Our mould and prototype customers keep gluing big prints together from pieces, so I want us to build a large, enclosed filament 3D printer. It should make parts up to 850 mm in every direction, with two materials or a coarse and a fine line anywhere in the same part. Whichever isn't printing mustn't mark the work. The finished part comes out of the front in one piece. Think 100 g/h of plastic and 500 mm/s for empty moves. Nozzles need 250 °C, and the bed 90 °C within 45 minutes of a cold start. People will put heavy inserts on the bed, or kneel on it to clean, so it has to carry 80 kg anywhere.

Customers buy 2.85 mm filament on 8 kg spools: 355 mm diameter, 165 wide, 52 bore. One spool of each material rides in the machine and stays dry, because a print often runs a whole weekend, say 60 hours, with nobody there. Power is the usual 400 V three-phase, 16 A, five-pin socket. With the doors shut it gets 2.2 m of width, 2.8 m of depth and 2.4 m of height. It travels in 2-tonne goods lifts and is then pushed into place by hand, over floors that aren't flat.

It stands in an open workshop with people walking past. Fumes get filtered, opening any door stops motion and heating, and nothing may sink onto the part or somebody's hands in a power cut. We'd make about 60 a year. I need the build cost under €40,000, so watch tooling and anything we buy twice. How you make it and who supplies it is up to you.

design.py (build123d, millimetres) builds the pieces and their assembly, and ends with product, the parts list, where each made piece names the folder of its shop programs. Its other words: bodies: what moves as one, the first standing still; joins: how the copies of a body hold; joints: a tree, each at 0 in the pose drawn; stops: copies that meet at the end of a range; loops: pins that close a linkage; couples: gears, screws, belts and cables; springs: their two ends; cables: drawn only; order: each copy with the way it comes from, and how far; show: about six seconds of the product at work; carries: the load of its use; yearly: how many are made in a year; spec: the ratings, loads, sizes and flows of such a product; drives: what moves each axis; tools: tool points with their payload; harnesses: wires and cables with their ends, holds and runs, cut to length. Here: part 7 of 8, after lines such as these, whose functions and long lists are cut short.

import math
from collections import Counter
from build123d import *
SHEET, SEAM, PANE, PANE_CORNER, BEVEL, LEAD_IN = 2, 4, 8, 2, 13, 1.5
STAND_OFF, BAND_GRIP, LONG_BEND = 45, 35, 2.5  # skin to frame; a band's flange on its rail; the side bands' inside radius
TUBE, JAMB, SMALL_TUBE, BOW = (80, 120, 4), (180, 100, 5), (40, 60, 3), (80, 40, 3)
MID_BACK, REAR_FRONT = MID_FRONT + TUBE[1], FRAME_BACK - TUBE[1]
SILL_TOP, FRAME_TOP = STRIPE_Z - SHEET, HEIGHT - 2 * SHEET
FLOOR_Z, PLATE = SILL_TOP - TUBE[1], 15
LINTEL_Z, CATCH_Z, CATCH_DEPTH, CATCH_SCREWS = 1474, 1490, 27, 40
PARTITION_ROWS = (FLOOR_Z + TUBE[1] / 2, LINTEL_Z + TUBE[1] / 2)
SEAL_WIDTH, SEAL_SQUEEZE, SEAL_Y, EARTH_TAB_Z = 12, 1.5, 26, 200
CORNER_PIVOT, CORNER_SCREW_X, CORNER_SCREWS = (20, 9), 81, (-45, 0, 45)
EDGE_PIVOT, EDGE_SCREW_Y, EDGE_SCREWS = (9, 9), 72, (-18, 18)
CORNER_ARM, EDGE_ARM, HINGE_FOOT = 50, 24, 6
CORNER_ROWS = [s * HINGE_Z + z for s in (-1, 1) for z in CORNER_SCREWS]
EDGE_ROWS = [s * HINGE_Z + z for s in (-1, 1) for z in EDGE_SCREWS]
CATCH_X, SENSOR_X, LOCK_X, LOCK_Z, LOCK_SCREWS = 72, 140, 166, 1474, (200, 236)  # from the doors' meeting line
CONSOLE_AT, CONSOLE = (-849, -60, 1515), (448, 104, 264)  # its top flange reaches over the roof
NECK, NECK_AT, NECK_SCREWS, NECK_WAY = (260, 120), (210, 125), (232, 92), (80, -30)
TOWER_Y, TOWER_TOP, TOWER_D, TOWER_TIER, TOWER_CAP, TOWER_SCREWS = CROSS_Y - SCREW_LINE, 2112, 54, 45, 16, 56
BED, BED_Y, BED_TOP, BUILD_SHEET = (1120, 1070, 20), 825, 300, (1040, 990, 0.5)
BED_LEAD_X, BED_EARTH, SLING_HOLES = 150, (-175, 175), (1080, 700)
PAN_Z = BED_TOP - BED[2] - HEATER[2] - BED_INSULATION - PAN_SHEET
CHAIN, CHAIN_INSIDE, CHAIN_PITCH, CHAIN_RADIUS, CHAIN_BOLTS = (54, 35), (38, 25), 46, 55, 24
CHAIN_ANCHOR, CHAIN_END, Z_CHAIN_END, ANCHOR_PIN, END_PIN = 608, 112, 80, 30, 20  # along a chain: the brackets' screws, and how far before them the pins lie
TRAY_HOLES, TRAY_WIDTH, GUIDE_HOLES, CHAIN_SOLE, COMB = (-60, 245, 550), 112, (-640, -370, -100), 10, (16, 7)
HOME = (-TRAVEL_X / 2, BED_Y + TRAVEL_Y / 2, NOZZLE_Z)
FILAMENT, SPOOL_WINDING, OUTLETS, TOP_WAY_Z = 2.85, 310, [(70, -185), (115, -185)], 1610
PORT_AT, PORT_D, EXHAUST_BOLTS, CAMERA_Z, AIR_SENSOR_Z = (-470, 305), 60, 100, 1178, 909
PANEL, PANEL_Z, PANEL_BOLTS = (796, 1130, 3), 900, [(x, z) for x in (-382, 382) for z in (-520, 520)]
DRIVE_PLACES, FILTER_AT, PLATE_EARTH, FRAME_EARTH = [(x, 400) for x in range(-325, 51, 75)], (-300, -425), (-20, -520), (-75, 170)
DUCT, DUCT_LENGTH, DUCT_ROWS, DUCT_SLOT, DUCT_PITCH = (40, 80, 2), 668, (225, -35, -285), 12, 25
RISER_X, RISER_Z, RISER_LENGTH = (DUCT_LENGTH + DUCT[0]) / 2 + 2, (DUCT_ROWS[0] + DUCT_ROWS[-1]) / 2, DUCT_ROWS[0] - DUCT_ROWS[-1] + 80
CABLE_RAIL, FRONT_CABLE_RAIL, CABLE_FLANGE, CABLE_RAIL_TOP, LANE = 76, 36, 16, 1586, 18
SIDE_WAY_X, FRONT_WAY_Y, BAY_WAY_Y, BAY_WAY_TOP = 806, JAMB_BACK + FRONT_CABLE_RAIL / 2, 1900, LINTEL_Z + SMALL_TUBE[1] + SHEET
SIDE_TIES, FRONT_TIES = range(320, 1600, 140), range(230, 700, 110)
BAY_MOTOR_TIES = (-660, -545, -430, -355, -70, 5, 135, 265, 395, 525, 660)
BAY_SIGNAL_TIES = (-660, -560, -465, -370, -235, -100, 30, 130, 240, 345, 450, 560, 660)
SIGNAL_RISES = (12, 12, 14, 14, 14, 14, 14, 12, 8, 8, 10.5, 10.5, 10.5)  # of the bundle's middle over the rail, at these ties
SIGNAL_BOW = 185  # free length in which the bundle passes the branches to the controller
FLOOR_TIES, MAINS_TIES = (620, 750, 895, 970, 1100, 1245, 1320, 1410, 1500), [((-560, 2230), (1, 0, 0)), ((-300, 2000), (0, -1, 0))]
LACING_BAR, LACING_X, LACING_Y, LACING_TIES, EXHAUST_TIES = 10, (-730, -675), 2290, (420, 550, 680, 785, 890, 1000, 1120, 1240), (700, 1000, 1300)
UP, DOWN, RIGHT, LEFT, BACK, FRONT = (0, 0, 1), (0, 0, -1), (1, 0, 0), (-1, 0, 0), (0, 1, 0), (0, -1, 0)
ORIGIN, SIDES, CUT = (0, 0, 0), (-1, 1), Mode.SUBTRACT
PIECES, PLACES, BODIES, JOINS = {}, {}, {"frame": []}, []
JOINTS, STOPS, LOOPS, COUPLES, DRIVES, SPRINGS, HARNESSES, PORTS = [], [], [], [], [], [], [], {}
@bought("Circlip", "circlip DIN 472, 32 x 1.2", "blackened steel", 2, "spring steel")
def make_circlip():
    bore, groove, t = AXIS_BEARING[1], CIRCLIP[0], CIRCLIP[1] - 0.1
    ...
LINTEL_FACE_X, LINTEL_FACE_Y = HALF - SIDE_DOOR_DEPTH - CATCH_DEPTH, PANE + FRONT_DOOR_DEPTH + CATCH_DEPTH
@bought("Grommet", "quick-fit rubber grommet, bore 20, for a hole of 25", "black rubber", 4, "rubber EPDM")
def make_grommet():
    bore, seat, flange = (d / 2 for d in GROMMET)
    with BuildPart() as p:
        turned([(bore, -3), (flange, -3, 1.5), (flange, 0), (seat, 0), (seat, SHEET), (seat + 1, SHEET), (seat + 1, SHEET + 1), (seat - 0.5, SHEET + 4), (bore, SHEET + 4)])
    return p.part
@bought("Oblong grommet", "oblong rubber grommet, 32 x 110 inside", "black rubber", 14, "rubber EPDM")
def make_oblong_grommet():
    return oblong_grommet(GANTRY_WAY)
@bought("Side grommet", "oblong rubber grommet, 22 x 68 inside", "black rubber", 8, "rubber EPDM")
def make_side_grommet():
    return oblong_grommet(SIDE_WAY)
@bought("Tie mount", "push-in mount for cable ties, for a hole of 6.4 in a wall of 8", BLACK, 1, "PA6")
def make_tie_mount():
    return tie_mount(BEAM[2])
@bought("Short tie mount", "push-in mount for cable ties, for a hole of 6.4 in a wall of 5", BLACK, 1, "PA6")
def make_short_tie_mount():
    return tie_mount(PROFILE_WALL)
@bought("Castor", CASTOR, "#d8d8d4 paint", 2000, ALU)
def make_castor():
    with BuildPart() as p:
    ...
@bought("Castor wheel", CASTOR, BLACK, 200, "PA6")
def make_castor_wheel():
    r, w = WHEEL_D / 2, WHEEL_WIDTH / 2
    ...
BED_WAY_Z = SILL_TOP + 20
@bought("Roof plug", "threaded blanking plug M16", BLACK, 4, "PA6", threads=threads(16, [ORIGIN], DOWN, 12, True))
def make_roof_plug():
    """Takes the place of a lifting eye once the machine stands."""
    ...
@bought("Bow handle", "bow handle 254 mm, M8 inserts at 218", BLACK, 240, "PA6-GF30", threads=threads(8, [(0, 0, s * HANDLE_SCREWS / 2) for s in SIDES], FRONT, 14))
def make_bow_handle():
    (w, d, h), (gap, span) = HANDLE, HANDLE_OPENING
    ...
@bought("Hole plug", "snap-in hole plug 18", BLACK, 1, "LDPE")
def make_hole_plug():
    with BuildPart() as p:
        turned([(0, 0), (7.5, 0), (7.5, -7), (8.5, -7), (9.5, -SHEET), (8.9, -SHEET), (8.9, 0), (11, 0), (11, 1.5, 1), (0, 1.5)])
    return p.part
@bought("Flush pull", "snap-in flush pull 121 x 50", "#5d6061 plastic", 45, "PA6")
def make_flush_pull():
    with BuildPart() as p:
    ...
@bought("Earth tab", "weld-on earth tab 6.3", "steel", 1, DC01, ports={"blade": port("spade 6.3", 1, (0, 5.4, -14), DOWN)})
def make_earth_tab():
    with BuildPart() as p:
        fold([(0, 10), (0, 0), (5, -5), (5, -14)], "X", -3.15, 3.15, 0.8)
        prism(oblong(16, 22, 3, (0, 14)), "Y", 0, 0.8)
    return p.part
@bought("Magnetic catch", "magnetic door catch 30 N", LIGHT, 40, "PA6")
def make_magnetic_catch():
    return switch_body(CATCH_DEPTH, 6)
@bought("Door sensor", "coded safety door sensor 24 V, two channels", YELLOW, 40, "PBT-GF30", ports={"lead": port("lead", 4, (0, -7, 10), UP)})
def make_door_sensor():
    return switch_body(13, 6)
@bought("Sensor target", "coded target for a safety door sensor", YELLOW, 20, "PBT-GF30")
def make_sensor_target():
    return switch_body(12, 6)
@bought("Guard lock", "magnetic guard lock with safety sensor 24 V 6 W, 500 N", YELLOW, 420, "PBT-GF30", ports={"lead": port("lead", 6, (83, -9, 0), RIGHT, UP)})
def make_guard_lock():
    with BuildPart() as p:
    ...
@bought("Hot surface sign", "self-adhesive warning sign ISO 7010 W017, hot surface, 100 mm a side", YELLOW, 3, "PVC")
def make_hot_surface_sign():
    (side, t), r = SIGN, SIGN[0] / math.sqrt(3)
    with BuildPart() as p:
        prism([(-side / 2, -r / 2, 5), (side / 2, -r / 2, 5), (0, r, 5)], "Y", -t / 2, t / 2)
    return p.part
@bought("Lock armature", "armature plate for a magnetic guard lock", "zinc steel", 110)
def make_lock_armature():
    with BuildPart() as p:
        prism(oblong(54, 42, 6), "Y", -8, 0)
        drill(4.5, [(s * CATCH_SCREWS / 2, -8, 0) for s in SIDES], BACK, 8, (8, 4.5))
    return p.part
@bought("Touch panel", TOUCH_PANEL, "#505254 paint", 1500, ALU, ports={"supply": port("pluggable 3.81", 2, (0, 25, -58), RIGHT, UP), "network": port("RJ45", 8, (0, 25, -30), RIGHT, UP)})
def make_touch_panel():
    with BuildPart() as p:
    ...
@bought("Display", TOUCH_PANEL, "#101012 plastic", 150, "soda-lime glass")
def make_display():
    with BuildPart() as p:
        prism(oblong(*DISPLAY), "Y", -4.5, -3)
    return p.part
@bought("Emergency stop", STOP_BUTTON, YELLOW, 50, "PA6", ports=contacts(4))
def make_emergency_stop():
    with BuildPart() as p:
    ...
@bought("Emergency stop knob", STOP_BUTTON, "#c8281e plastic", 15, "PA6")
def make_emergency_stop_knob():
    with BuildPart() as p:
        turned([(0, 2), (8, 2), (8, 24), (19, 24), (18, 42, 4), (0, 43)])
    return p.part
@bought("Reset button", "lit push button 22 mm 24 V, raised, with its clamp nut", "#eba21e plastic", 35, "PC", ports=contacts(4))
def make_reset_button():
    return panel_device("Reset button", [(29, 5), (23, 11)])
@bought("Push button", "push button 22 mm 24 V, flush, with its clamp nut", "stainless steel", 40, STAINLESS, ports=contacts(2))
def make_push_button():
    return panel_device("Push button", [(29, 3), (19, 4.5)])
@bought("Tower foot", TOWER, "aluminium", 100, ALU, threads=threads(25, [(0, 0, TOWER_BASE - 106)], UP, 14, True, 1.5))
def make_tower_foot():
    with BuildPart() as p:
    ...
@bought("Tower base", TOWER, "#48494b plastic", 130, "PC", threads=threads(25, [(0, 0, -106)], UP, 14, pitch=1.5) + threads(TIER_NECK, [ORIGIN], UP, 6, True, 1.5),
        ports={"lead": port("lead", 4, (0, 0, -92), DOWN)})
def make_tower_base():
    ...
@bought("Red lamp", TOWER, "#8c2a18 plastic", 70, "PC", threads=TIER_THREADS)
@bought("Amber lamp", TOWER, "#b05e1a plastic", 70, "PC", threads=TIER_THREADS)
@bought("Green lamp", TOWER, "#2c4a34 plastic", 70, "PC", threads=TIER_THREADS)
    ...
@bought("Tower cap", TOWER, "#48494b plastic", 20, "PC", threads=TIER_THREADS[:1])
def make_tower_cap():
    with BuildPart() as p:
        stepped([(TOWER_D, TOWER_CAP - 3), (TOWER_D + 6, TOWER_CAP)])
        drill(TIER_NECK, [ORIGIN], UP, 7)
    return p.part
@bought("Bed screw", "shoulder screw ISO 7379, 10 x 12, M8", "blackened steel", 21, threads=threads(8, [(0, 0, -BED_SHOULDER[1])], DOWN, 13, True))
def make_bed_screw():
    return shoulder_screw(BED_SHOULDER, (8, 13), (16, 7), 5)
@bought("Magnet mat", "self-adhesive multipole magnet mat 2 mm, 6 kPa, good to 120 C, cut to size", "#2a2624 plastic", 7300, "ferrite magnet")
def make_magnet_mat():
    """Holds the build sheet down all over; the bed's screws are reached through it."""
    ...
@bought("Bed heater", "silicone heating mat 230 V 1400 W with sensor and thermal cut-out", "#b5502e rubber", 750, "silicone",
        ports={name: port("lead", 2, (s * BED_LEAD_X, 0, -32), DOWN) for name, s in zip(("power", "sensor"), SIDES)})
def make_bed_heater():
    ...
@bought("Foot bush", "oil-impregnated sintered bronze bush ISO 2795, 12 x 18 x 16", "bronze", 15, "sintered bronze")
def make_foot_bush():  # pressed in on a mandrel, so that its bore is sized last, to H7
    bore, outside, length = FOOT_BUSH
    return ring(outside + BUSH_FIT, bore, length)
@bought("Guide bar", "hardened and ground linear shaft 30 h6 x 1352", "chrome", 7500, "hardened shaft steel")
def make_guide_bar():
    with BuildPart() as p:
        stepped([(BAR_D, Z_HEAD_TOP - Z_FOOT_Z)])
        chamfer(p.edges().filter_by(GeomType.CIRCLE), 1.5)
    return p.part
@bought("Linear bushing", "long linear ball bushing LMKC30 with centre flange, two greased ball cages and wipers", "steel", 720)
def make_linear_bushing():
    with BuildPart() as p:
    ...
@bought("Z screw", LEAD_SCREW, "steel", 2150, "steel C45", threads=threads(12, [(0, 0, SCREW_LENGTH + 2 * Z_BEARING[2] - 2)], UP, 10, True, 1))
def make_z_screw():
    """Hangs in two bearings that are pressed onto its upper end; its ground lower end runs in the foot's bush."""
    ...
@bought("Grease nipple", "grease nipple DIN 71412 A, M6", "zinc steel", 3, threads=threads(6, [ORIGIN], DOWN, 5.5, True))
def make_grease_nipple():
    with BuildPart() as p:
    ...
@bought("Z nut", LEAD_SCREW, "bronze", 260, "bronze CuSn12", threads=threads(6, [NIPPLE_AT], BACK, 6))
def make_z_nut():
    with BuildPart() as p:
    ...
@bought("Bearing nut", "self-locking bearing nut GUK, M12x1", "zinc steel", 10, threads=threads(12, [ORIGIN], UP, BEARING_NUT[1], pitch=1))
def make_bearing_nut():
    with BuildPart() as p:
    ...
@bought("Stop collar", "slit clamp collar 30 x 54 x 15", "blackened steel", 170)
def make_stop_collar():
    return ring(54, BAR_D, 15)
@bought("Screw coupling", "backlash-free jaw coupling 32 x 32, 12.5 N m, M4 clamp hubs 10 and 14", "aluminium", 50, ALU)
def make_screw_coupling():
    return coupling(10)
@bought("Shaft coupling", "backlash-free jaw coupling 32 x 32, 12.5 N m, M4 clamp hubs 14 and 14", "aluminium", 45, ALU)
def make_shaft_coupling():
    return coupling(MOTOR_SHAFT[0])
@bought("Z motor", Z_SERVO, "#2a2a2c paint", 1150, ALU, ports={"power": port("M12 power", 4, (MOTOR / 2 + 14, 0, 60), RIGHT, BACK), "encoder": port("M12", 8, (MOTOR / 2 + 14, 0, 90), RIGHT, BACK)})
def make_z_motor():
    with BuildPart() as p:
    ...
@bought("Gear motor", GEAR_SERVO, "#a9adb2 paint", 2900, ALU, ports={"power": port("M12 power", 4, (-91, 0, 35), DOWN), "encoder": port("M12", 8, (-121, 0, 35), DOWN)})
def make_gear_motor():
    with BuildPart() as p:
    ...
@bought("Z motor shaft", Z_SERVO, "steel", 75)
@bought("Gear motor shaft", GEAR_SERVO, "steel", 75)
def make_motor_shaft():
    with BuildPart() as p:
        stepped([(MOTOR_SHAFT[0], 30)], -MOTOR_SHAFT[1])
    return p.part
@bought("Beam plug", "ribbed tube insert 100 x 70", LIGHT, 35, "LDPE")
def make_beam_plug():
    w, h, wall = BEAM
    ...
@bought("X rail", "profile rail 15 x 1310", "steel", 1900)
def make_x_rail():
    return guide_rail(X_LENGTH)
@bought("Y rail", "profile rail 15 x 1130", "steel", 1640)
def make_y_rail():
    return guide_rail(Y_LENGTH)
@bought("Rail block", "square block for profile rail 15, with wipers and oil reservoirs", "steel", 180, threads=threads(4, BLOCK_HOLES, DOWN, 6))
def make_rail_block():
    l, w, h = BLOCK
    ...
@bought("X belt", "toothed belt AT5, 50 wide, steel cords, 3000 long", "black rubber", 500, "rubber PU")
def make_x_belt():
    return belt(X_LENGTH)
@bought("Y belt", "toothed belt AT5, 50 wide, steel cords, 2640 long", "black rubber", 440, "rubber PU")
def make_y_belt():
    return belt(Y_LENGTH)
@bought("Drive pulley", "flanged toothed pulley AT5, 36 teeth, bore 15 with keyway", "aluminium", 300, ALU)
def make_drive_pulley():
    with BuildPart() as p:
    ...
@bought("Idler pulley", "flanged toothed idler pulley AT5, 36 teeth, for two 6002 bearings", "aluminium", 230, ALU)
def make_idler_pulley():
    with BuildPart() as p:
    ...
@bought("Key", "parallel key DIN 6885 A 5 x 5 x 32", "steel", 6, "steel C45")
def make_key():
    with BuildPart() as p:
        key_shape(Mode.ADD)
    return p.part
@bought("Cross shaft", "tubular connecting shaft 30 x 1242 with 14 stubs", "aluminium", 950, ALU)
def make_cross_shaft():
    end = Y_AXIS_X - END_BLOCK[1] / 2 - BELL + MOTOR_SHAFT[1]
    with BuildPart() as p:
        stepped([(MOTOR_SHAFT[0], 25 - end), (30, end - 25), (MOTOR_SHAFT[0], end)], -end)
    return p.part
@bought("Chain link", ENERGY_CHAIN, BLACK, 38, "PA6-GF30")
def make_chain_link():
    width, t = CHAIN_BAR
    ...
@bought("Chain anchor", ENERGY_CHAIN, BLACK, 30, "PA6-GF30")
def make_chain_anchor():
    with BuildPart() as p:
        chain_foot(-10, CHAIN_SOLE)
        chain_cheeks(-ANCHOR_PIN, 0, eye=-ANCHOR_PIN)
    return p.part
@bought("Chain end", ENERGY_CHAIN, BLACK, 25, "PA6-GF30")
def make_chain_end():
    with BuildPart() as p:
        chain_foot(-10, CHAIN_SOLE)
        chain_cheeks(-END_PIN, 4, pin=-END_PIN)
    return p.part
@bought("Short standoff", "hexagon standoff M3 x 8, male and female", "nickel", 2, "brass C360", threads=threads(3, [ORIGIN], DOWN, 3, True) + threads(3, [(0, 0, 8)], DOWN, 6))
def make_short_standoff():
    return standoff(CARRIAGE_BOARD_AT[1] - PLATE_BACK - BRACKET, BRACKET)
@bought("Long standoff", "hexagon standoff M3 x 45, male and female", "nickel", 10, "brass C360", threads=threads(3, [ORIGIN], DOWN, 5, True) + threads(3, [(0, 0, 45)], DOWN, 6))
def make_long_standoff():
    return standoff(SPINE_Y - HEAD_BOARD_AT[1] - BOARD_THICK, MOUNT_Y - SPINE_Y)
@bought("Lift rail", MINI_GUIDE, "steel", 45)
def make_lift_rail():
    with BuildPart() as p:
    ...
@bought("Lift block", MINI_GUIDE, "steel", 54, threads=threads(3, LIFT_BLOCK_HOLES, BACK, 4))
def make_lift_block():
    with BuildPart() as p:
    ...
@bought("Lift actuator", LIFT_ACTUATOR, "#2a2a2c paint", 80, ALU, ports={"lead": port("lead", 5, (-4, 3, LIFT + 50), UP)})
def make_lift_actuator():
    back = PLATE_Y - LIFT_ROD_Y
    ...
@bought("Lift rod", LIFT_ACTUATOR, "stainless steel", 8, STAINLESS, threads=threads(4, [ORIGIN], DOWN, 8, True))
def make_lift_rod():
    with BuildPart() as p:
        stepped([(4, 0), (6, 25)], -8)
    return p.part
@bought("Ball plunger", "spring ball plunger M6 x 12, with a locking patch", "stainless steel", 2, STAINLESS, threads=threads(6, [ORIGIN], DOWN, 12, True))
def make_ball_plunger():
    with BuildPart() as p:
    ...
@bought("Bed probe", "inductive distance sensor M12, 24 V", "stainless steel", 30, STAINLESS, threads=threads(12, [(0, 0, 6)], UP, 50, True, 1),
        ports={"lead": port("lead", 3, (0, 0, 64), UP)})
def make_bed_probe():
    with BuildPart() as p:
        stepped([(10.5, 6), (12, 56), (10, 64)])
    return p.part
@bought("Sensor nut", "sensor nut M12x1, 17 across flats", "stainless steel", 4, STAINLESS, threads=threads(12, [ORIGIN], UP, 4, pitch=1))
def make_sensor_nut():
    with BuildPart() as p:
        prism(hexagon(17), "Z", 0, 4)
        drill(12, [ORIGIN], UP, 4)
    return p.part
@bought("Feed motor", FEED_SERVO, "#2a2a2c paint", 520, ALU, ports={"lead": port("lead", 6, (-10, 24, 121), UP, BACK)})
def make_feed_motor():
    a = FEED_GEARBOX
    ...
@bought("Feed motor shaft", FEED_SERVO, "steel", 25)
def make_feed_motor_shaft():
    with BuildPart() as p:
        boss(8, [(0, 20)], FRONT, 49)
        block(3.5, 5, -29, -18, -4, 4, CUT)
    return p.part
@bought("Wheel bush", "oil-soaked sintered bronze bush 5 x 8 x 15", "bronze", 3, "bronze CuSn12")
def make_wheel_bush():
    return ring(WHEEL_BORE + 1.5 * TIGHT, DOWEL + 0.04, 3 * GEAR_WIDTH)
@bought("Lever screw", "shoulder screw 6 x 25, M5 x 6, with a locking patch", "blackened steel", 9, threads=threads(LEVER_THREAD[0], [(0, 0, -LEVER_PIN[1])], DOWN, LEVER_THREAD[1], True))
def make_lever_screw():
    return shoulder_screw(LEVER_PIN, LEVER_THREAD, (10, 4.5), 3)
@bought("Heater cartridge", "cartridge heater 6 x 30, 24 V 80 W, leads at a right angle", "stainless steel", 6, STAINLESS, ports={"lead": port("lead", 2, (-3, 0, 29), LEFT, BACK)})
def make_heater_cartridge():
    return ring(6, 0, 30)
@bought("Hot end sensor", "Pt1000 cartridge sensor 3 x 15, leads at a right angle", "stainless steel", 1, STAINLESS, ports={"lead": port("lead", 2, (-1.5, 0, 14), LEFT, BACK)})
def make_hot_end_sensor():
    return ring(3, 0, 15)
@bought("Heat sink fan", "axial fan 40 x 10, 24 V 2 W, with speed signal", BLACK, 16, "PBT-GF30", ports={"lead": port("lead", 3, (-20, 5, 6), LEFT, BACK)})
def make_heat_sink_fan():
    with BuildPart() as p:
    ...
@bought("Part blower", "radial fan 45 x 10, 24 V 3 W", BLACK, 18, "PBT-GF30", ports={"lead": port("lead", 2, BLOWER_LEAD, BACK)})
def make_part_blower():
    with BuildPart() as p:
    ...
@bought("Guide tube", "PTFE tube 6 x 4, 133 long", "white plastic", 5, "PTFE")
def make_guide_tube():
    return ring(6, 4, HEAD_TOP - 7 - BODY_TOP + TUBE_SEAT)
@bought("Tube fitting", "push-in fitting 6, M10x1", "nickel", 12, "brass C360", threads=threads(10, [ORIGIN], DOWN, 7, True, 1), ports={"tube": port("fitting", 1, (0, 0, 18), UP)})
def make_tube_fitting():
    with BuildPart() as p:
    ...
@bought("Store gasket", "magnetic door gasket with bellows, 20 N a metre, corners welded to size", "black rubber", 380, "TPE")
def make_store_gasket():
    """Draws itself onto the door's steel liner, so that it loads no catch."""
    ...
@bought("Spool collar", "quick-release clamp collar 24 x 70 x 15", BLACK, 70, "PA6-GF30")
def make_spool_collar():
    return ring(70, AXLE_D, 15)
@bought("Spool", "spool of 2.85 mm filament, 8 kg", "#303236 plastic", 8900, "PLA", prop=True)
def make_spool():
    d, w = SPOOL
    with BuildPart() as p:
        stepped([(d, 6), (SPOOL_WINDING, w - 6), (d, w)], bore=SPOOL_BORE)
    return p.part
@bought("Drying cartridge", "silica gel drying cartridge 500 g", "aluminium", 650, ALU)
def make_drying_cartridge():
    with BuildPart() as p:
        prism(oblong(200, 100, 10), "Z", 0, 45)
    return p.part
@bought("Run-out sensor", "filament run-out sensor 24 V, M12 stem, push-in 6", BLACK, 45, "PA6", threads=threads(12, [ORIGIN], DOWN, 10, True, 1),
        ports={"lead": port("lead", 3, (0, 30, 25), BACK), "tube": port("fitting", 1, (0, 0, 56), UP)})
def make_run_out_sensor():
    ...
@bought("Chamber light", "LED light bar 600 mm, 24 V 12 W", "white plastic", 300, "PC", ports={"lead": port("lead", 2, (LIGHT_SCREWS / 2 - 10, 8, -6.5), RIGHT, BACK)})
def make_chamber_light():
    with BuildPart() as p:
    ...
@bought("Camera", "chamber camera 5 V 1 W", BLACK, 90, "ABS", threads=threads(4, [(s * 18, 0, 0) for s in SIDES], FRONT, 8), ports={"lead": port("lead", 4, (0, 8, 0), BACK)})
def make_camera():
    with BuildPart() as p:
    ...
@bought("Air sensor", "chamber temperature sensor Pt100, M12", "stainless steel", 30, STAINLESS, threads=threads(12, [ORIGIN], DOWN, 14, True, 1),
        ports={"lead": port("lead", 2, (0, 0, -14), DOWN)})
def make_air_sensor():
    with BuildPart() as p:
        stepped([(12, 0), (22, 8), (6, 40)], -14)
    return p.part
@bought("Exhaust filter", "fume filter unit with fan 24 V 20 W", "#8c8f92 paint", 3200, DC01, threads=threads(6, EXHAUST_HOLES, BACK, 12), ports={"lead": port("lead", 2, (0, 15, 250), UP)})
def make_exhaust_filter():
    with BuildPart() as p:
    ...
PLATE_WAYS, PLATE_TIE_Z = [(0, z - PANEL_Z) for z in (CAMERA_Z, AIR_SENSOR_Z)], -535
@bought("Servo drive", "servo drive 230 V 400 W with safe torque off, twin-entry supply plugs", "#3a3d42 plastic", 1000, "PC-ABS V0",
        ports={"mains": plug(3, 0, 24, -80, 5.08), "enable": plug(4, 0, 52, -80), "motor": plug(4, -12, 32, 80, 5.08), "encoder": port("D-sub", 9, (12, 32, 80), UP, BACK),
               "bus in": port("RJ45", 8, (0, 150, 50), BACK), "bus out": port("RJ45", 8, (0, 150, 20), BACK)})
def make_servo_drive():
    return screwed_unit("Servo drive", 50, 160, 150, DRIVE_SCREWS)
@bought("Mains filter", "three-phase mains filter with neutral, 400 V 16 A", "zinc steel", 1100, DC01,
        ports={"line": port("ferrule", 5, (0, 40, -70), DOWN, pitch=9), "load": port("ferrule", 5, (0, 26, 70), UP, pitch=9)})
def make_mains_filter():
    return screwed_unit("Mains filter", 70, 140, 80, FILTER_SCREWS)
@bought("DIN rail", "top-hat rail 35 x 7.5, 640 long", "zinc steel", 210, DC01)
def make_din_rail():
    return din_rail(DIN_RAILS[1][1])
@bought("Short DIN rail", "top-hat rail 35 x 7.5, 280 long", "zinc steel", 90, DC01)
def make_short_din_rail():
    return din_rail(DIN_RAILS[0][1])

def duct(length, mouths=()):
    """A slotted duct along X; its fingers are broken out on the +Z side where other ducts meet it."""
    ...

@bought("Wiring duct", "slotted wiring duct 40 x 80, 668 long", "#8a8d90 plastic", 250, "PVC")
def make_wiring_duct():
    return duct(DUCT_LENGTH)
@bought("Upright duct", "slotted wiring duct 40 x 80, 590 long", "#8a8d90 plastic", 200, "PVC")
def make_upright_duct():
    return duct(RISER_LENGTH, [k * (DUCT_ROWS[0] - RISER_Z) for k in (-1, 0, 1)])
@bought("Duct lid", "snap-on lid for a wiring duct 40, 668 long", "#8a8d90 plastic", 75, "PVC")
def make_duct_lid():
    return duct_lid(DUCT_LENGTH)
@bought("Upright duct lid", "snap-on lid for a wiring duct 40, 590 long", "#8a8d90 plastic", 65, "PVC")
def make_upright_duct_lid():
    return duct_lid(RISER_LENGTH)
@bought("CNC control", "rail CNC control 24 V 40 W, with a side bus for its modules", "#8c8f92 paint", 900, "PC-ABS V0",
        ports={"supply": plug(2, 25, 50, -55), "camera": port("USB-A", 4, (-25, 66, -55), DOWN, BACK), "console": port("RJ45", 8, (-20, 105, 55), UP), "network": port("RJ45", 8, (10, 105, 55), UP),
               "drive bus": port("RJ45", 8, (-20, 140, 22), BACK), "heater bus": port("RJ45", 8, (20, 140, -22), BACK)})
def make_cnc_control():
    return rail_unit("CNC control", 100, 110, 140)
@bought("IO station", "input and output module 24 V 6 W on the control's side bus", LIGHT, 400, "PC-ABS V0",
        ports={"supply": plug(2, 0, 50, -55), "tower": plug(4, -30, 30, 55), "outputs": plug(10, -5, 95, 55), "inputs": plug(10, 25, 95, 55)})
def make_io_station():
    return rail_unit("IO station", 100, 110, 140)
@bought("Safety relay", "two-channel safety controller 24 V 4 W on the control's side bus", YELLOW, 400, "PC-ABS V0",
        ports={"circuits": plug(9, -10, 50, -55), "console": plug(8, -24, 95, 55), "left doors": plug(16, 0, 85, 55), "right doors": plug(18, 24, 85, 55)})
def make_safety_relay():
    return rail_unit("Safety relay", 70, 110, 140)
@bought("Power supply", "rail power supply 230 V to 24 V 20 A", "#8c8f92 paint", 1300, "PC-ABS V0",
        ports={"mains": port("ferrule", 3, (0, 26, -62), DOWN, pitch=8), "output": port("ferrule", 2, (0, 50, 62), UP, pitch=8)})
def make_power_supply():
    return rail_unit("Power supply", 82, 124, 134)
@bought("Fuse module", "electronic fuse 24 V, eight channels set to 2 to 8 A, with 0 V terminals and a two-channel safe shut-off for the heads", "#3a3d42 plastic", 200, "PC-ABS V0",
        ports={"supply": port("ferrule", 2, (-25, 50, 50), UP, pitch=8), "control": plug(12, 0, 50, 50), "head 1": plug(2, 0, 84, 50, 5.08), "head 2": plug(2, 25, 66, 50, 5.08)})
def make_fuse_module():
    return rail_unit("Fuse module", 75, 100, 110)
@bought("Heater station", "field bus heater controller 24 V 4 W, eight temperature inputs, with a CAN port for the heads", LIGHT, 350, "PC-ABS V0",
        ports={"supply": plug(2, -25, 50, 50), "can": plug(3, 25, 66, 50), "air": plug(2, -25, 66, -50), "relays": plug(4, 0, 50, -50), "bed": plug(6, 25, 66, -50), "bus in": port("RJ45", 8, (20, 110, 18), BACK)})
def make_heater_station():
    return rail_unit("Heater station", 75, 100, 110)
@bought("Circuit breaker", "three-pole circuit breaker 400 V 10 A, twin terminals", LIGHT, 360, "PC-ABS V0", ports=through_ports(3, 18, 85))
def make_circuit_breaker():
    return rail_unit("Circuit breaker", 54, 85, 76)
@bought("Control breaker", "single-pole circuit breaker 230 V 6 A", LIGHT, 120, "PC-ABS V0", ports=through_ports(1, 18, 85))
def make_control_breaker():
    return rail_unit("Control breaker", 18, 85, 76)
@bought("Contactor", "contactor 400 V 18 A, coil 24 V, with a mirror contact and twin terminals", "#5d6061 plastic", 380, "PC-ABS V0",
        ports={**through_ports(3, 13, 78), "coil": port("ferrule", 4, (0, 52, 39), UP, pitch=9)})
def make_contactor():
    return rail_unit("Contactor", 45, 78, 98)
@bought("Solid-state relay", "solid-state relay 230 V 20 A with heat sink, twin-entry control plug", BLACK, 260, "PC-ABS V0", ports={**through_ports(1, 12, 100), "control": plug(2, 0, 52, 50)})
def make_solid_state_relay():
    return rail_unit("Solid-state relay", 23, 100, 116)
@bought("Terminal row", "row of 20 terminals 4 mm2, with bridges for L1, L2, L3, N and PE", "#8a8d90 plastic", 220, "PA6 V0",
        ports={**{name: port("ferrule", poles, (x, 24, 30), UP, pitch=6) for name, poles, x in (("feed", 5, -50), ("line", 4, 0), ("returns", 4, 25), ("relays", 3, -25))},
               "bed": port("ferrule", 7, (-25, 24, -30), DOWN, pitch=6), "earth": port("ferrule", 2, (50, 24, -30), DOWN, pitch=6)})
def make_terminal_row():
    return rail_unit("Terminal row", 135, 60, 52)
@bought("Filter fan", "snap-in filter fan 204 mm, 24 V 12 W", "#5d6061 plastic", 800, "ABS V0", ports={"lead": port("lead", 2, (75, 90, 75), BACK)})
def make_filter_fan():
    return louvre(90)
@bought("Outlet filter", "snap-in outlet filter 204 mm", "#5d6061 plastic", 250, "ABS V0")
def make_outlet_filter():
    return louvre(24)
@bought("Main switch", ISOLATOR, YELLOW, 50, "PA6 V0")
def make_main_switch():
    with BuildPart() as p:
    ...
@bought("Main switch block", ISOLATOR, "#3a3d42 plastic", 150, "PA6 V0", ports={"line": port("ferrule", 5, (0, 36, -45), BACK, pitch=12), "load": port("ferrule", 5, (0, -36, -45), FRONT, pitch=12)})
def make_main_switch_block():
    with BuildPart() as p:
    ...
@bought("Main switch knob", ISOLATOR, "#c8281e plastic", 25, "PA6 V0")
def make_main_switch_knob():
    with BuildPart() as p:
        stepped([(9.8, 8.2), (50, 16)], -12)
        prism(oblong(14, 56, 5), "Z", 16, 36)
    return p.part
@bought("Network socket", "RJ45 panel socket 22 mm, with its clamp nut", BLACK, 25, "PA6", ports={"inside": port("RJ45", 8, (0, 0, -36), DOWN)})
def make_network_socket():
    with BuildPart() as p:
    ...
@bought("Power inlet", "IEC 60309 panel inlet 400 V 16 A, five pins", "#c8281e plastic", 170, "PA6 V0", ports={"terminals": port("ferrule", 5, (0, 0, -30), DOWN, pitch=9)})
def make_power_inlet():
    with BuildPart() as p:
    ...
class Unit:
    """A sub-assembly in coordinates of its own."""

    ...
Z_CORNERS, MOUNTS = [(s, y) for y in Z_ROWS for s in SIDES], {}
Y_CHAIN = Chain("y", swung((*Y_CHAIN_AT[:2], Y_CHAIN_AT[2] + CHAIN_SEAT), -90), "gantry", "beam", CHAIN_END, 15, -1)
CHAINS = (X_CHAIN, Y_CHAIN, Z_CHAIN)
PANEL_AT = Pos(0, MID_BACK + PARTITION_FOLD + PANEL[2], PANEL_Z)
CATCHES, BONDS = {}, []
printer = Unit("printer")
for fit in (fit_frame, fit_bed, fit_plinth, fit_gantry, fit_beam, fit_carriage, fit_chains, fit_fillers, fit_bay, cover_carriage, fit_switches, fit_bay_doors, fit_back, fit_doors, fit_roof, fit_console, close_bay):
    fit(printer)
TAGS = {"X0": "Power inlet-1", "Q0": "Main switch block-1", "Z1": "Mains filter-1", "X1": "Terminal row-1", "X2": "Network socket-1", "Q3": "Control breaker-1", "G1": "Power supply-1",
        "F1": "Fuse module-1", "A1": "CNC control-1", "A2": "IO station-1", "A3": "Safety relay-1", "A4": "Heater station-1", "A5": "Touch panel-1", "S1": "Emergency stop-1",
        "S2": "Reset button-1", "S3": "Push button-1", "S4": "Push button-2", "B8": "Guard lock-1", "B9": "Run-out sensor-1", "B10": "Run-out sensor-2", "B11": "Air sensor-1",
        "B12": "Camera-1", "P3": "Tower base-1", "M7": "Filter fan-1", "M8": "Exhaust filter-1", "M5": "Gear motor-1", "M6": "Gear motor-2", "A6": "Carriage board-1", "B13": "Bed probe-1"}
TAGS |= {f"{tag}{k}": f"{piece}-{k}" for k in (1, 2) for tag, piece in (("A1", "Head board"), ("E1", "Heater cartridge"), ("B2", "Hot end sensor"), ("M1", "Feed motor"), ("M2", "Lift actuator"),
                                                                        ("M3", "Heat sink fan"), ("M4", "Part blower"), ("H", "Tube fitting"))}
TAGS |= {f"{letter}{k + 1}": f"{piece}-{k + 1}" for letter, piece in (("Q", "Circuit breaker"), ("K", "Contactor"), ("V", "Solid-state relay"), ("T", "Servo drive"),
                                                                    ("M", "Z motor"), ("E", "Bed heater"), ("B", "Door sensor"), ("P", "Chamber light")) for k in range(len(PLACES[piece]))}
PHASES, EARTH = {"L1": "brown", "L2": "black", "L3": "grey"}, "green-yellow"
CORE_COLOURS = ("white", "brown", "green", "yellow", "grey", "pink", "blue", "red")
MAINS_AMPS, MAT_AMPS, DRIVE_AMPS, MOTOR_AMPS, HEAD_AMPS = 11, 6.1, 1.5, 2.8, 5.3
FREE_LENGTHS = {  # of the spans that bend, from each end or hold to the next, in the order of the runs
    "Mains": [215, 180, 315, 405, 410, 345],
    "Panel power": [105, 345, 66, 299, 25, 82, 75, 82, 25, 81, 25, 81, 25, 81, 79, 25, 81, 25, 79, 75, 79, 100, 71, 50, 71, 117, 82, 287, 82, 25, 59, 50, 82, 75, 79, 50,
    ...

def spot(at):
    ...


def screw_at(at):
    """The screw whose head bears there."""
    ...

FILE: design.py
class Harness:
    def __init__(self, name, after):
        self.lengths, self.ends, self.holds, self.runs, self.wires, self.cables, self.taken = iter(FREE_LENGTHS.get(name, ())), {}, {}, [], [], [], {}
        HARNESSES.append({"name": name, "after": after, "ends": self.ends, "holds": self.holds, "runs": self.runs, "wires": self.wires, "cables": self.cables})

    def end(self, name):
        if name not in self.ends:
            tag, socket = name.split(" ", 1)
            piece, k = TAGS[tag].rsplit("-", 1)
            if piece.endswith(" board"):
                return self.ends.setdefault(name, {"board": TAGS[tag], "ref": socket})
            u, (by, poles, at, out, row, pitch) = Unit(tag, PLACES[piece][int(k) - 1]), PORTS[piece][socket]
            self.ends[name] = {"on": TAGS[tag], "by": f"{by} {poles}" if by.startswith(("plug", "D-sub", "M12")) else by, "at": u.point(at), "out": u.way(out), "row": u.way(row)}
            self.ends[name] |= {"pitch": pitch} if pitch else {"fitted_in_place": True, "keyed": "coding pins"} if by.startswith("plug") else {}
        return self.ends[name]

    def ahead(self, name, distance, aside=ORIGIN):
        """A point in front of an end."""
        return Vector(self.end(name)["at"]) + Vector(self.end(name)["out"]) * distance + Vector(aside)

    def lug(self, name, d, at, out, face):
        """A ring terminal, which goes on with its screw."""
        self.ends[name] = {"on": screw_at(at), "after": screw_at(at), "by": f"ring M{d}", "at": spot(at), "out": list(out), "row": list(face)}
        return name

    def hold(self, at, along, tie=None, **clip):
        """A cable tie on that copy, a piece that grips, or a loose breakout."""
        name = f"{'tie' if tie else 'clip' if clip else 'fork'} {len(self.holds) + 1}"
        self.holds[name] = {"at": spot(at), "along": list(along), **({"tie": tie} if tie else clip)}
        return name

    def straight(self, *stations):
        """The length between two ties that stand nearly in one line, where the bundle is pulled straight; 0 for other spans."""
        ties = [self.holds[station] for station in stations if "tie" in self.holds.get(station, ())]
        if len(ties) < 2:
            return 0
        span = Vector(ties[1]["at"]) - Vector(ties[0]["at"])
        step = max(span.cross(Vector(tie["along"])).length for tie in ties)
        return round(span.length) + 1 if step < 7 else 0

    def run(self, first, *stations, **how):
        """Leads the bundle from end or hold to end or hold, by way of points; a number is the free length of its span."""
        via, points, length = [first], [], 0
        for station in (first, *stations):
            if isinstance(station, int):
                length = station
            elif not isinstance(station, str):
                points.append(spot(station))
            else:
                self.holds.get(station) or self.end(station)
                if station != first:
                    length = length or (0 if points else self.straight(via[-1], station)) or next(self.lengths, 0)
                    via, points, length = via + [length, *points, station], [], 0
        self.runs.append({"via": via, **how})

    def wire(self, net, size, amps, *pins):
        """One wire, or a daisy chain from pin to pin."""
        for pin in pins:
            self.end(pin.split(".")[0])
        self.wires += [[net, a, b, size, amps] for a, b in zip(pins, pins[1:])]

    def cable(self, kind, first, second, nets, amps=0.05, colours=CORE_COLOURS):
        """A cable whose cores take the next free pins of its second end."""
        taken = self.taken.get(second, 0)
        self.taken[second] = taken + len(nets)
        self.cables.append({"kind": kind, "from": first, "to": second, "cores": [[net, str(k), str(taken + k), colour, 0 if net == "PE" else amps] for k, (net, colour) in enumerate(zip(nets, colours), 1)]})

    def patch(self, first, second, kind="Cat6 patch cable", d=5):
        self.cables.append({"kind": kind, "d": d, "from": first, "to": second})

    def through_ducts(self, lane, side):
        """Leads each end that has no run yet into the duct that it faces; the upright duct on that side links the rows."""
        links, led = {}, {station for run in self.runs for station in run["via"] if isinstance(station, str)}
        for name in [name for name in self.ends if name not in led]:
            (x, _, z), out = self.ends[name]["at"], self.ends[name]["out"][2]
            row = min((r for r in DUCT_ROWS if (PANEL_Z + r - z) * out > 0), key=lambda r: abs(PANEL_Z + r - z))
            links.setdefault((row, DUCT_PITCH * round(x / DUCT_PITCH)), []).append(name)
            links.setdefault((row, side * RISER_X), [])
        for line in [[n for n in sorted(links) if n[0] == row] for row in DUCT_ROWS] + [[n for n in sorted(links) if n[1] == side * RISER_X]]:
            for a, b in zip(line, line[1:]):
                links[a].append(b)
                links[b].append(a)
        forks = {n: self.hold(on_panel(n[1], lane, n[0]), UP if abs(n[1]) == RISER_X else RIGHT) for n in sorted(links) if len(links[n]) > 2}
        for fork, node in [(fork, node) for fork in forks for node in links[fork]]:
            way = [fork]
            while node in links and node not in forks:
                way, node = way + [node], next(n for n in links[node] if n != way[-1])
            points, (row, x) = [on_panel(x, lane, row) for row, x in way[1:]], way[-1]
            if node not in forks:
                (_, y, _), out = self.ends[node]["at"], self.ends[node]["out"][2]
                self.run(forks[fork], *points, (x, y, PANEL_Z + row - out * (DUCT[0] / 2 + 4)), node, dressed=True)
            elif node > fork:
                duct = f"Wiring duct-{DUCT_ROWS.index(row) + 1}" if node[0] == fork[0] else f"Upright duct-{SIDES.index(side) + 1}"
                self.run(forks[fork], *points, forks[node], dressed=True, **({"in": duct} if node[0] == fork[0] or abs(node[1] + fork[1]) > 600 else {}))


def on_panel(x, y, z):
    return PANEL_AT.position + Vector(x, y, z)


def wire_mains():
    h, x, y = Harness("Mains", "Power inlet-1"), LACING_X[0] - 17, LACING_Y
    for ends in (("X0 terminals", "Q0 line"), ("Q0 load", "Z1 line")):
        h.cable("5x2.5 cable", *ends, [*PHASES, "N", "PE"], MAINS_AMPS, [*PHASES.values(), "blue", EARTH])
    low, *bar = [h.hold((x if z in LACING_TIES[2:6] else x + 6, y, z), UP, "Lacing bar-1") for z in LACING_TIES]  # the middle ties take both cables
    floor = [h.hold((*at, FLOOR_Z + SHEET + 5.5), along, "Bay floor-1") for at, along in MAINS_TIES]
    h.run("X0 terminals", h.ahead("X0 terminals", 55, (5, 0, 30)), bar[1])
    h.run(bar[4], "Q0 line")
    h.run("Q0 load", h.ahead("Q0 load", 70, (-15, 0, 0)), h.ahead("Q0 load", 130, (28, -10, 0)), (x + 13, y - 20, 1315), *bar[::-1], low, (x + 13, y - 40, 300), (x + 73, y - 60, 175), floor[0],
          (MAINS_TIES[1][0][0] - 70, MAINS_TIES[0][0][1] - 60, FLOOR_Z + SHEET + 6), floor[1], h.ahead("Z1 line", 190, (0, 30, 0)), "Z1 line")


def wire_panel_power():
    h = Harness("Panel power", "@electrical panel")
    plate = h.lug("plate earth", 5, on_panel(PLATE_EARTH[0], 0, PLATE_EARTH[1]), UP, BACK)
    frame = h.lug("frame earth", 6, (FRAME_EARTH[0], MID_BACK, FRAME_EARTH[1]), RIGHT, BACK)
    h.end(frame)["on"] = "Cross rail-1"
    h.run("X1 earth", plate)
    h.run("X1 earth", h.ahead("X1 earth", 150), (FRAME_EARTH[0] + 45, MID_BACK + 22, FRAME_EARTH[1] + 30), frame)
    h.wire("PE", f"4 mm2 {EARTH}", 0, "X1 earth.2", "plate earth.1")
    h.wire("PE", f"4 mm2 {EARTH}", 0, "X1 earth.1", "frame earth.1")
    for k, (phase, colour) in enumerate(PHASES.items(), 1):
        h.wire(phase, f"4 mm2 {colour}", MAINS_AMPS, f"Z1 load.{k}", f"X1 feed.{k}")
        for net, *ends in ((phase, "X1 line", "K1 line"), (f"1{phase}", "K1 load", "K2 line"), (f"2{phase}", "K2 load", "Q1 line", "Q2 line")):
            h.wire(net, f"2.5 mm2 {colour}", MAT_AMPS + 2 * DRIVE_AMPS, *[f"{end}.{k}" for end in ends])
        h.wire(f"3{phase}", f"1.5 mm2 {colour}", 2 * DRIVE_AMPS, f"Q1 load.{k}", f"T{2 * k - 1} mains.1", f"T{2 * k} mains.1")
        h.wire(f"4{phase}", f"1.5 mm2 {colour}", MAT_AMPS, f"Q2 load.{k}", f"V{k} line.1")
        h.wire(f"5{phase}", f"1.5 mm2 {colour}", MAT_AMPS, f"V{k} load.1", f"X1 relays.{k}")
    for k, (net, colour, amps) in enumerate((("N", "blue", 4), ("PE", EARTH, 0)), 1):
        h.wire(net, f"2.5 mm2 {colour}", 2 * amps, f"Z1 load.{3 + k}", f"X1 feed.{3 + k}")
        h.wire(net, f"1.5 mm2 {colour}", amps, f"X1 returns.{k}", *[f"T{n} mains.{1 + k}" for n in range(1, 7)])
        h.wire(net, f"1.5 mm2 {colour}", amps / 2, f"X1 returns.{2 + k}", f"G1 mains.{1 + k}")
    h.wire("L1", "2.5 mm2 brown", 2, "X1 line.4", "Q3 line.1")
    h.wire("6L1", "1.5 mm2 brown", 2, "Q3 load.1", "G1 mains.1")
    h.through_ducts(22, -1)


def wire_panel_control():
    h, thin = Harness("Panel control", "@electrical panel"), "0.5 mm2 blue"
    for k, (net, colour) in enumerate((("+24V", "red"), ("0V", "white")), 1):
        h.wire(net, f"4 mm2 {colour}", 19.5, f"G1 output.{k}", f"F1 supply.{k}")
        for channel, (amps, *loads) in enumerate(((1.7, "A1 supply"), (4, "A2 supply"), (1.2, "A3 circuits"), (0.2, "A4 supply"), (1.8, *[f"T{n} enable" for n in range(1, 7)]))):
            h.wire(net, f"0.75 mm2 {colour}", amps, f"F1 control.{2 * channel + k}", *[f"{load}.{k}" for load in loads])
        h.wire(f"COIL{k}", thin, 0.2, f"A3 circuits.{2 + k}", f"K{k} coil.1")
        h.wire(f"STO{k}", thin, 0.1, f"A3 circuits.{4 + k}", *[f"T{n} enable.{2 + k}" for n in range(6, 0, -1)], f"F1 control.{10 + k}")
        h.wire(f"EDM{k}", thin, 0.01, f"A3 circuits.{6 + k}", f"K{k} coil.3")
    h.wire("EDM", thin, 0.01, "K1 coil.4", "K2 coil.4")
    h.wire("0V", "0.5 mm2 white", 0.4, "A3 circuits.9", "K2 coil.2", "K1 coil.2")
    h.wire("0V", "0.5 mm2 white", 0.05, "A4 relays.4", *[f"V{n} control.2" for n in (1, 2, 3)])
    for n in (1, 2, 3):
        h.wire(f"HEAT{n}", thin, 0.02, f"A4 relays.{n}", f"V{n} control.1")
    h.through_ducts(48, 1)


def wire_field_bus():
    hops = [("A1 heater bus", "A4 bus in"), ("A1 drive bus", "T6 bus in")] + [(f"T{n + 1} bus out", f"T{n} bus in") for n in range(5, 0, -1)]
    for k, (first, second) in enumerate(hops, 1):
        h = Harness(f"Field bus {k}", "@electrical panel")
        h.patch(first, second)
        h.run(first, (h.ahead(first, 75) + h.ahead(second, 75)) / 2, second)
        for end in h.ends.values():
            end["keyed"] = "labels"


def wire_bed():
    for name, s, socket, floor, rise in (("Bed power", -1, "power", "Chamber floor-1", 8), ("Bed sensors", 1, "sensor", "Chamber floor-2", 2)):
        h, x = Harness(name, "@electrical panel"), s * BED_LEAD_X
        ties = [h.hold((x, y, FLOOR_Z + SHEET + (rise if y >= FLOOR_TIES[3] else rise / 2)), BACK, floor) for y in FLOOR_TIES]
        plate = h.hold(on_panel(x, rise + 2.5, PLATE_TIE_Z), UP, "Mounting plate-1")
        over_rail = [(x, MID_BACK - TUBE[0] - 50, BED_WAY_Z - 15), (x, MID_BACK - 40, BED_WAY_Z), (x, MID_BACK, BED_WAY_Z), (x, MID_BACK + 40, BED_WAY_Z + 25)]
        for k, (tie, phase) in enumerate(zip(ties[::3], PHASES), 1):
            h.run(f"E{k} {socket}", tie)
            if s < 0:
                h.cable("2x1.5 silicone cable", f"E{k} power", "X1 bed", [f"5{phase}", "N"], MAT_AMPS, ["brown", "blue"])
            else:
                for n, pole in enumerate("AB", 1):
                    h.wire(f"BED{k}{pole}", "0.25 mm2 PTFE white", 0.001, f"E{k} sensor.{n}", f"A4 bed.{2 * k - 2 + n}")
        if s < 0:
            h.run(h.lug("bed earth", 5, (BED_EARTH[0], BED_Y + BED_EARTH[1], BED_TOP - BED[2]), RIGHT, DOWN), (x, BED_Y + BED_EARTH[1], PAN_Z), ties[4])
            h.wire("PE", f"2.5 mm2 silicone {EARTH}", 0, "bed earth.1", "X1 bed.7")
            h.run(*ties, *over_rail, plate, cover="ties")
            h.run(plate, "X1 bed")
        else:
            slot = h.end("A4 bed")["at"][0]
            h.run(*ties, *over_rail, plate, cover="twisted")
            h.run(plate, *[on_panel(u, 66, z) for u, z in ((x, DUCT_ROWS[2] - 60), (x, DUCT_ROWS[2]), (RISER_X, DUCT_ROWS[2]), (RISER_X, DUCT_ROWS[1]), (slot, DUCT_ROWS[1]))], "A4 bed", dressed=True)


def wire_partition_sensors():
    for name, first, second, row in (("Camera", "B12 lead", "A1 camera", 0), ("Air sensor", "B11 lead", "A4 air", 1)):
        h = Harness(name, "@electrical panel")
        h.cable("2x0.25 cable", first, second, ["AIRA", "AIRB"], 0.001) if row else h.patch(first, second, "USB cable", 3.5)
        h.run(first, *[on_panel(x, 66, z) for x, z in (PLATE_WAYS[row], (0, DUCT_ROWS[row]), (h.end(second)["at"][0], DUCT_ROWS[row]))], second, dressed=True)


def side_lane(h, s, lane, rise, ties):
    """The ties of one lane along a side of the chamber, and its way through the partition."""
    x = s * (SIDE_WAY_X + lane)
    return [h.hold((x, y, CABLE_RAIL_TOP + rise), BACK, f"Side cable rail-{SIDES.index(s) + 1}") for y in ties], [(x, MID_BACK + v, TOP_WAY_Z) for v in (-10, 12)]


def servo_cables(h, motor, drive, kind="cable"):
    h.cable(f"4x0.5 screened {kind}", f"M{motor} power", f"T{drive} motor", [*[f"M{motor}{phase}" for phase in "UVW"], "PE"], MOTOR_AMPS, [*PHASES.values(), EARTH])
    h.cable(f"6x0.14 screened twisted-pair {kind}", f"M{motor} encoder", f"T{drive} encoder", [f"M{motor}{net}" for net in ("VCC", "GND", "CLKP", "CLKN", "DATP", "DATN")])
    h.end(f"T{drive} encoder").update(fitted_in_place=True, keyed="labels")

def wire_z_motors():
    for s, name, drives, places in ((-1, "Left Z motors", {1: 1, 3: 2}, BAY_MOTOR_TIES[:4]), (1, "Right Z motors", {2: 4, 4: 3}, BAY_MOTOR_TIES[:3:-1])):
        h = Harness(name, "Bay cable rail-1")
        side, way = side_lane(h, s, -LANE, 7, SIDE_TIES[:-1])
        bay = [h.hold((x, BAY_WAY_Y - LANE, BAY_WAY_TOP + 8), RIGHT, "Bay cable rail-1") for x in places]
        rear = h.hold((way[0][0], MID_BACK - 45, TOP_WAY_Z), BACK)
        h.run(*side, rear, *way, *bay, cover="ties")
        for (motor, drive), start, finish in zip(drives.items(), (side[0], rear), bay[-2:]):
            servo_cables(h, motor, drive)
            for near, far in (("power", "motor"), ("encoder", "encoder")):
                h.run(f"M{motor} {near}", start)
                h.run(finish, h.ahead(f"T{drive} {far}", 130, (s * 12, 5, 0)), f"T{drive} {far}")


def wire_signals():
    h = Harness("Signals", "Network socket-1")
    (left, left_way), (right, right_way) = (side_lane(h, s, LANE, 7 - 2 * s, SIDE_TIES) for s in SIDES)
    front = {s * x: h.hold((s * x, FRONT_WAY_Y, CABLE_RAIL_TOP + (11 if s * x < -600 else 3)), RIGHT, "Front cable rail-1") for s in SIDES for x in FRONT_TIES[s + 1:]}
    bay = {x: h.hold((x, BAY_WAY_Y + LANE, BAY_WAY_TOP + rise), RIGHT, "Bay cable rail-1") for x, rise in zip(BAY_SIGNAL_TIES, SIGNAL_RISES)}
    h.run(*[front[-x] for x in FRONT_TIES], *left, *left_way, *[bay[x] for x in bay if x < 200], SIGNAL_BOW, *[bay[x] for x in bay if x > 200],
          *right_way[::-1], *right[::-1], *[front[x] for x in FRONT_TIES[:1:-1]], cover="ties")
    over_lintel = lambda x, toward: [(x, LINTEL_FACE_Y - 10, PARTITION_ROWS[1] + 40), (x + toward, LINTEL_FACE_Y + 30, TOP_WAY_Z)]
    h.run("B1 lead", *over_lintel(-SENSOR_X, -5), front[-FRONT_TIES[0]])
    h.run("B8 lead", h.ahead("B8 lead", 50, (0, 0, 15)), *over_lintel(340, 15), front[FRONT_TIES[2]])
    for n, tie, s in ((2, left[6], -1), (3, left[4], -1), (5, right[4], 1), (6, right[6], 1)):
        h.run(f"B{n} lead", h.ahead(f"B{n} lead", 95, (-s * 30, 10, 0)), tie)
    for n, s, side in ((1, -1, left), (2, 1, right)):
        h.run(f"B{3 * n + 1} lead", h.ahead(f"B{3 * n + 1} lead", 60, (-s * 35, -25, 0)), bay[s * BAY_SIGNAL_TIES[-1]])
        h.run(f"P{n} lead", side[5])
        h.run(f"B{8 + n} lead", h.ahead(f"B{8 + n} lead", 88, (-25, 0, 45)), bay[BAY_SIGNAL_TIES[-2]])
        h.cable("2x0.5 cable", f"P{n} lead", "A2 outputs", [f"LIGHT{n}", "0V"], 0.5)
        h.cable("3x0.25 cable", f"B{8 + n} lead", "A2 inputs", ["+24V", "0V", f"RUNOUT{n}"])
        h.cable("2x0.25 cable", f"S{2 + n} contacts", "A2 inputs", ["+24V", ("START", "UNLOCK")[n - 1]])
        h.cable("2x0.5 cable", f"M{6 + n} lead", "A2 outputs", [f"FAN{n}", "0V"], 0.8)
    for n in range(1, 8):
        h.cable("4x0.25 cable", f"B{n} lead", f"A3 {'left' if n < 5 else 'right'} doors", ["+24V", "0V", f"DOOR{n}A", f"DOOR{n}B"])
    h.cable("6x0.25 cable", "B8 lead", "A3 right doors", ["+24V", "0V", "DOOR8A", "DOOR8B", "LOCK", "LOCKED"], 0.3)
    h.cable("4x0.25 cable", "S1 contacts", "A3 console", ["TESTA", "STOPA", "TESTB", "STOPB"])
    h.cable("4x0.25 cable", "S2 contacts", "A3 console", ["+24V", "RESET", "RESETLAMP", "0V"])
    h.cable("2x0.5 cable", "A5 supply", "A2 outputs", ["+24V", "0V"], 0.9)
    h.patch("A5 network", "A1 console")
    h.patch("X2 inside", "A1 network")
    x, z = (CONSOLE_AT[i] + NECK_AT[k] + NECK_WAY[k] for k, i in enumerate((0, 2)))
    neck = h.hold((x, PANE + 8, z), BACK)
    h.run(neck, (x, LINTEL_FACE_Y + 20, z), front[-FRONT_TIES[-1]], cover="ties")
    for end in ("A5 supply", "A5 network", *[f"S{n} contacts" for n in range(1, 5)]):
        h.run(end, neck)
    bar = [h.hold((LACING_X[1] + 9, LACING_Y - 3, z), UP, "Lacing bar-2") for z in (720, 1040, 1420)]
    h.run("M7 lead", *bar, (LACING_X[1] + 9, LACING_Y - 120, BAY_WAY_TOP + 10), bay[-560])
    h.run("X2 inside", bar[1])
    wall = [h.hold((PORT_AT[0], MID_BACK + SHEET + 2.5, z), UP, "Left partition-1") for z in EXHAUST_TIES]
    h.run("M8 lead", *wall, (PORT_AT[0], BAY_WAY_Y + 55, BAY_WAY_TOP - 50), (PORT_AT[0] + 35, BAY_WAY_Y + 50, BAY_WAY_TOP + 10), bay[-370])
    for end, x in (("A1 console", 30), ("A1 network", 30), ("A2 outputs", 130), ("A2 inputs", 130), ("A3 console", 130), ("A3 left doors", 130), ("A3 right doors", 450)):
        at = h.end(end)["at"]
        h.run(bay[x], ((x + 2 * at[0]) / 3, BAY_WAY_Y + 52, BAY_WAY_TOP - 5), h.ahead(end, 90, (0, 12, 0)), end, **({} if end < "A2" else {"cover": "ties"}))
    for end in ("A1 console", "A1 network"):
        h.end(end).update(fitted_in_place=True, keyed="labels")


def wire_tower():
    h = Harness("Tower", "Tower foot-1")
    h.cable("4x0.25 cable", "P3 lead", "A2 tower", ["0V", "GREEN", "AMBER", "RED"], 0.1)
    h.run("P3 lead", (0, TOWER_Y, FRAME_TOP), (0, TOWER_Y, FRAME_TOP - TUBE[1] + 8), (0, TOWER_Y + 30, TOP_WAY_Z - 5), (0, MID_BACK + 10, TOP_WAY_Z), (110, MID_BACK + 50, LINTEL_Z + 70), "A2 tower",
          cover="sleeve")


def bond_doors():
    """An earth lead loops round the hinge line from a tab in each steel door to a screw of its hinge."""
    for door, kind, at, tab in BONDS:
        h, u, tag = Harness(f"Bond of {door}", f"@{door}"), Unit(door, at), tab.replace("Earth tab-", "W")
        TAGS[tag] = tab
        if kind == "side":
            lug = h.lug("post", 6, u.point((HINGE_FOOT - SEAM, EDGE_SCREW_Y, EDGE_ROWS[1])), u.way(UP), u.way(RIGHT))
        else:
            lug = h.lug("post", 8, u.point((CORNER_SCREW_X, STAND_OFF - HINGE_FOOT, CORNER_ROWS[2])), u.way(UP), u.way(FRONT))
        h.wire("PE", f"2.5 mm2 flex {EARTH}", 0, f"{tag} blade.1", "post.1")
        loop = (3, 62) if kind == "side" else (28, 28)  # a side door's lead lies along its post, out of the gantry's way
        h.run(f"{tag} blade", u.point((*loop, EARTH_TAB_Z / 2 + CORNER_ROWS[2])), lug)


def bond_back_panel():
    h, tags = Harness("Bond of back panel", "Power inlet-1"), [tab.replace("Earth tab-", "W") for tab in MOUNTS["panel earth"]]
    TAGS.update(zip(tags, MOUNTS["panel earth"]))
    h.wire("PE", f"2.5 mm2 flex {EARTH}", 0, *[f"{tag} blade.1" for tag in tags])
    h.run(*[f"{tag} blade" for tag in tags])


def chain_ends(h, chain):
    """Ties the bundle to the combs of both end brackets, and lays it in the chain between them."""
    u, r, k, comb_at = Unit(chain.axis, chain.at), CHAIN_RADIUS, CHAINS.index(chain) + 1, CHAIN_SOLE + COMB[0] / 2
    ties = [h.hold(u.point((x + comb_at, 0, z)), u.way(LEFT), f"{piece}-{k}") for x, z, piece in ((CHAIN_ANCHOR, -r, "Chain anchor"), (chain.reach, r, "Chain end"))]
    bend = [spot(u.point((min(chain.pins())[0], 0, 0)))] if chain is Y_CHAIN else []
    h.runs.append({"via": [ties[0], round(len(chain.links) * CHAIN_PITCH + ANCHOR_PIN + END_PIN + 2 * comb_at), *bend, ties[1]], "chain": True})
    return ties


def on_carriage(x, y, z):
    return Vector(HOME) + Vector(x, y, z)


def u_turn(first, second, lead):
    """Points on the half circle in which a bundle turns back between two places, that far in front of them."""
    middle, radius = (Vector(first) + Vector(second)) / 2, (Vector(first) - Vector(second)) / 2
    return [middle + radius * math.cos(a) + Vector(FRONT) * (lead + radius.length * math.sin(a)) for a in map(math.radians, range(0, 181, 30))]
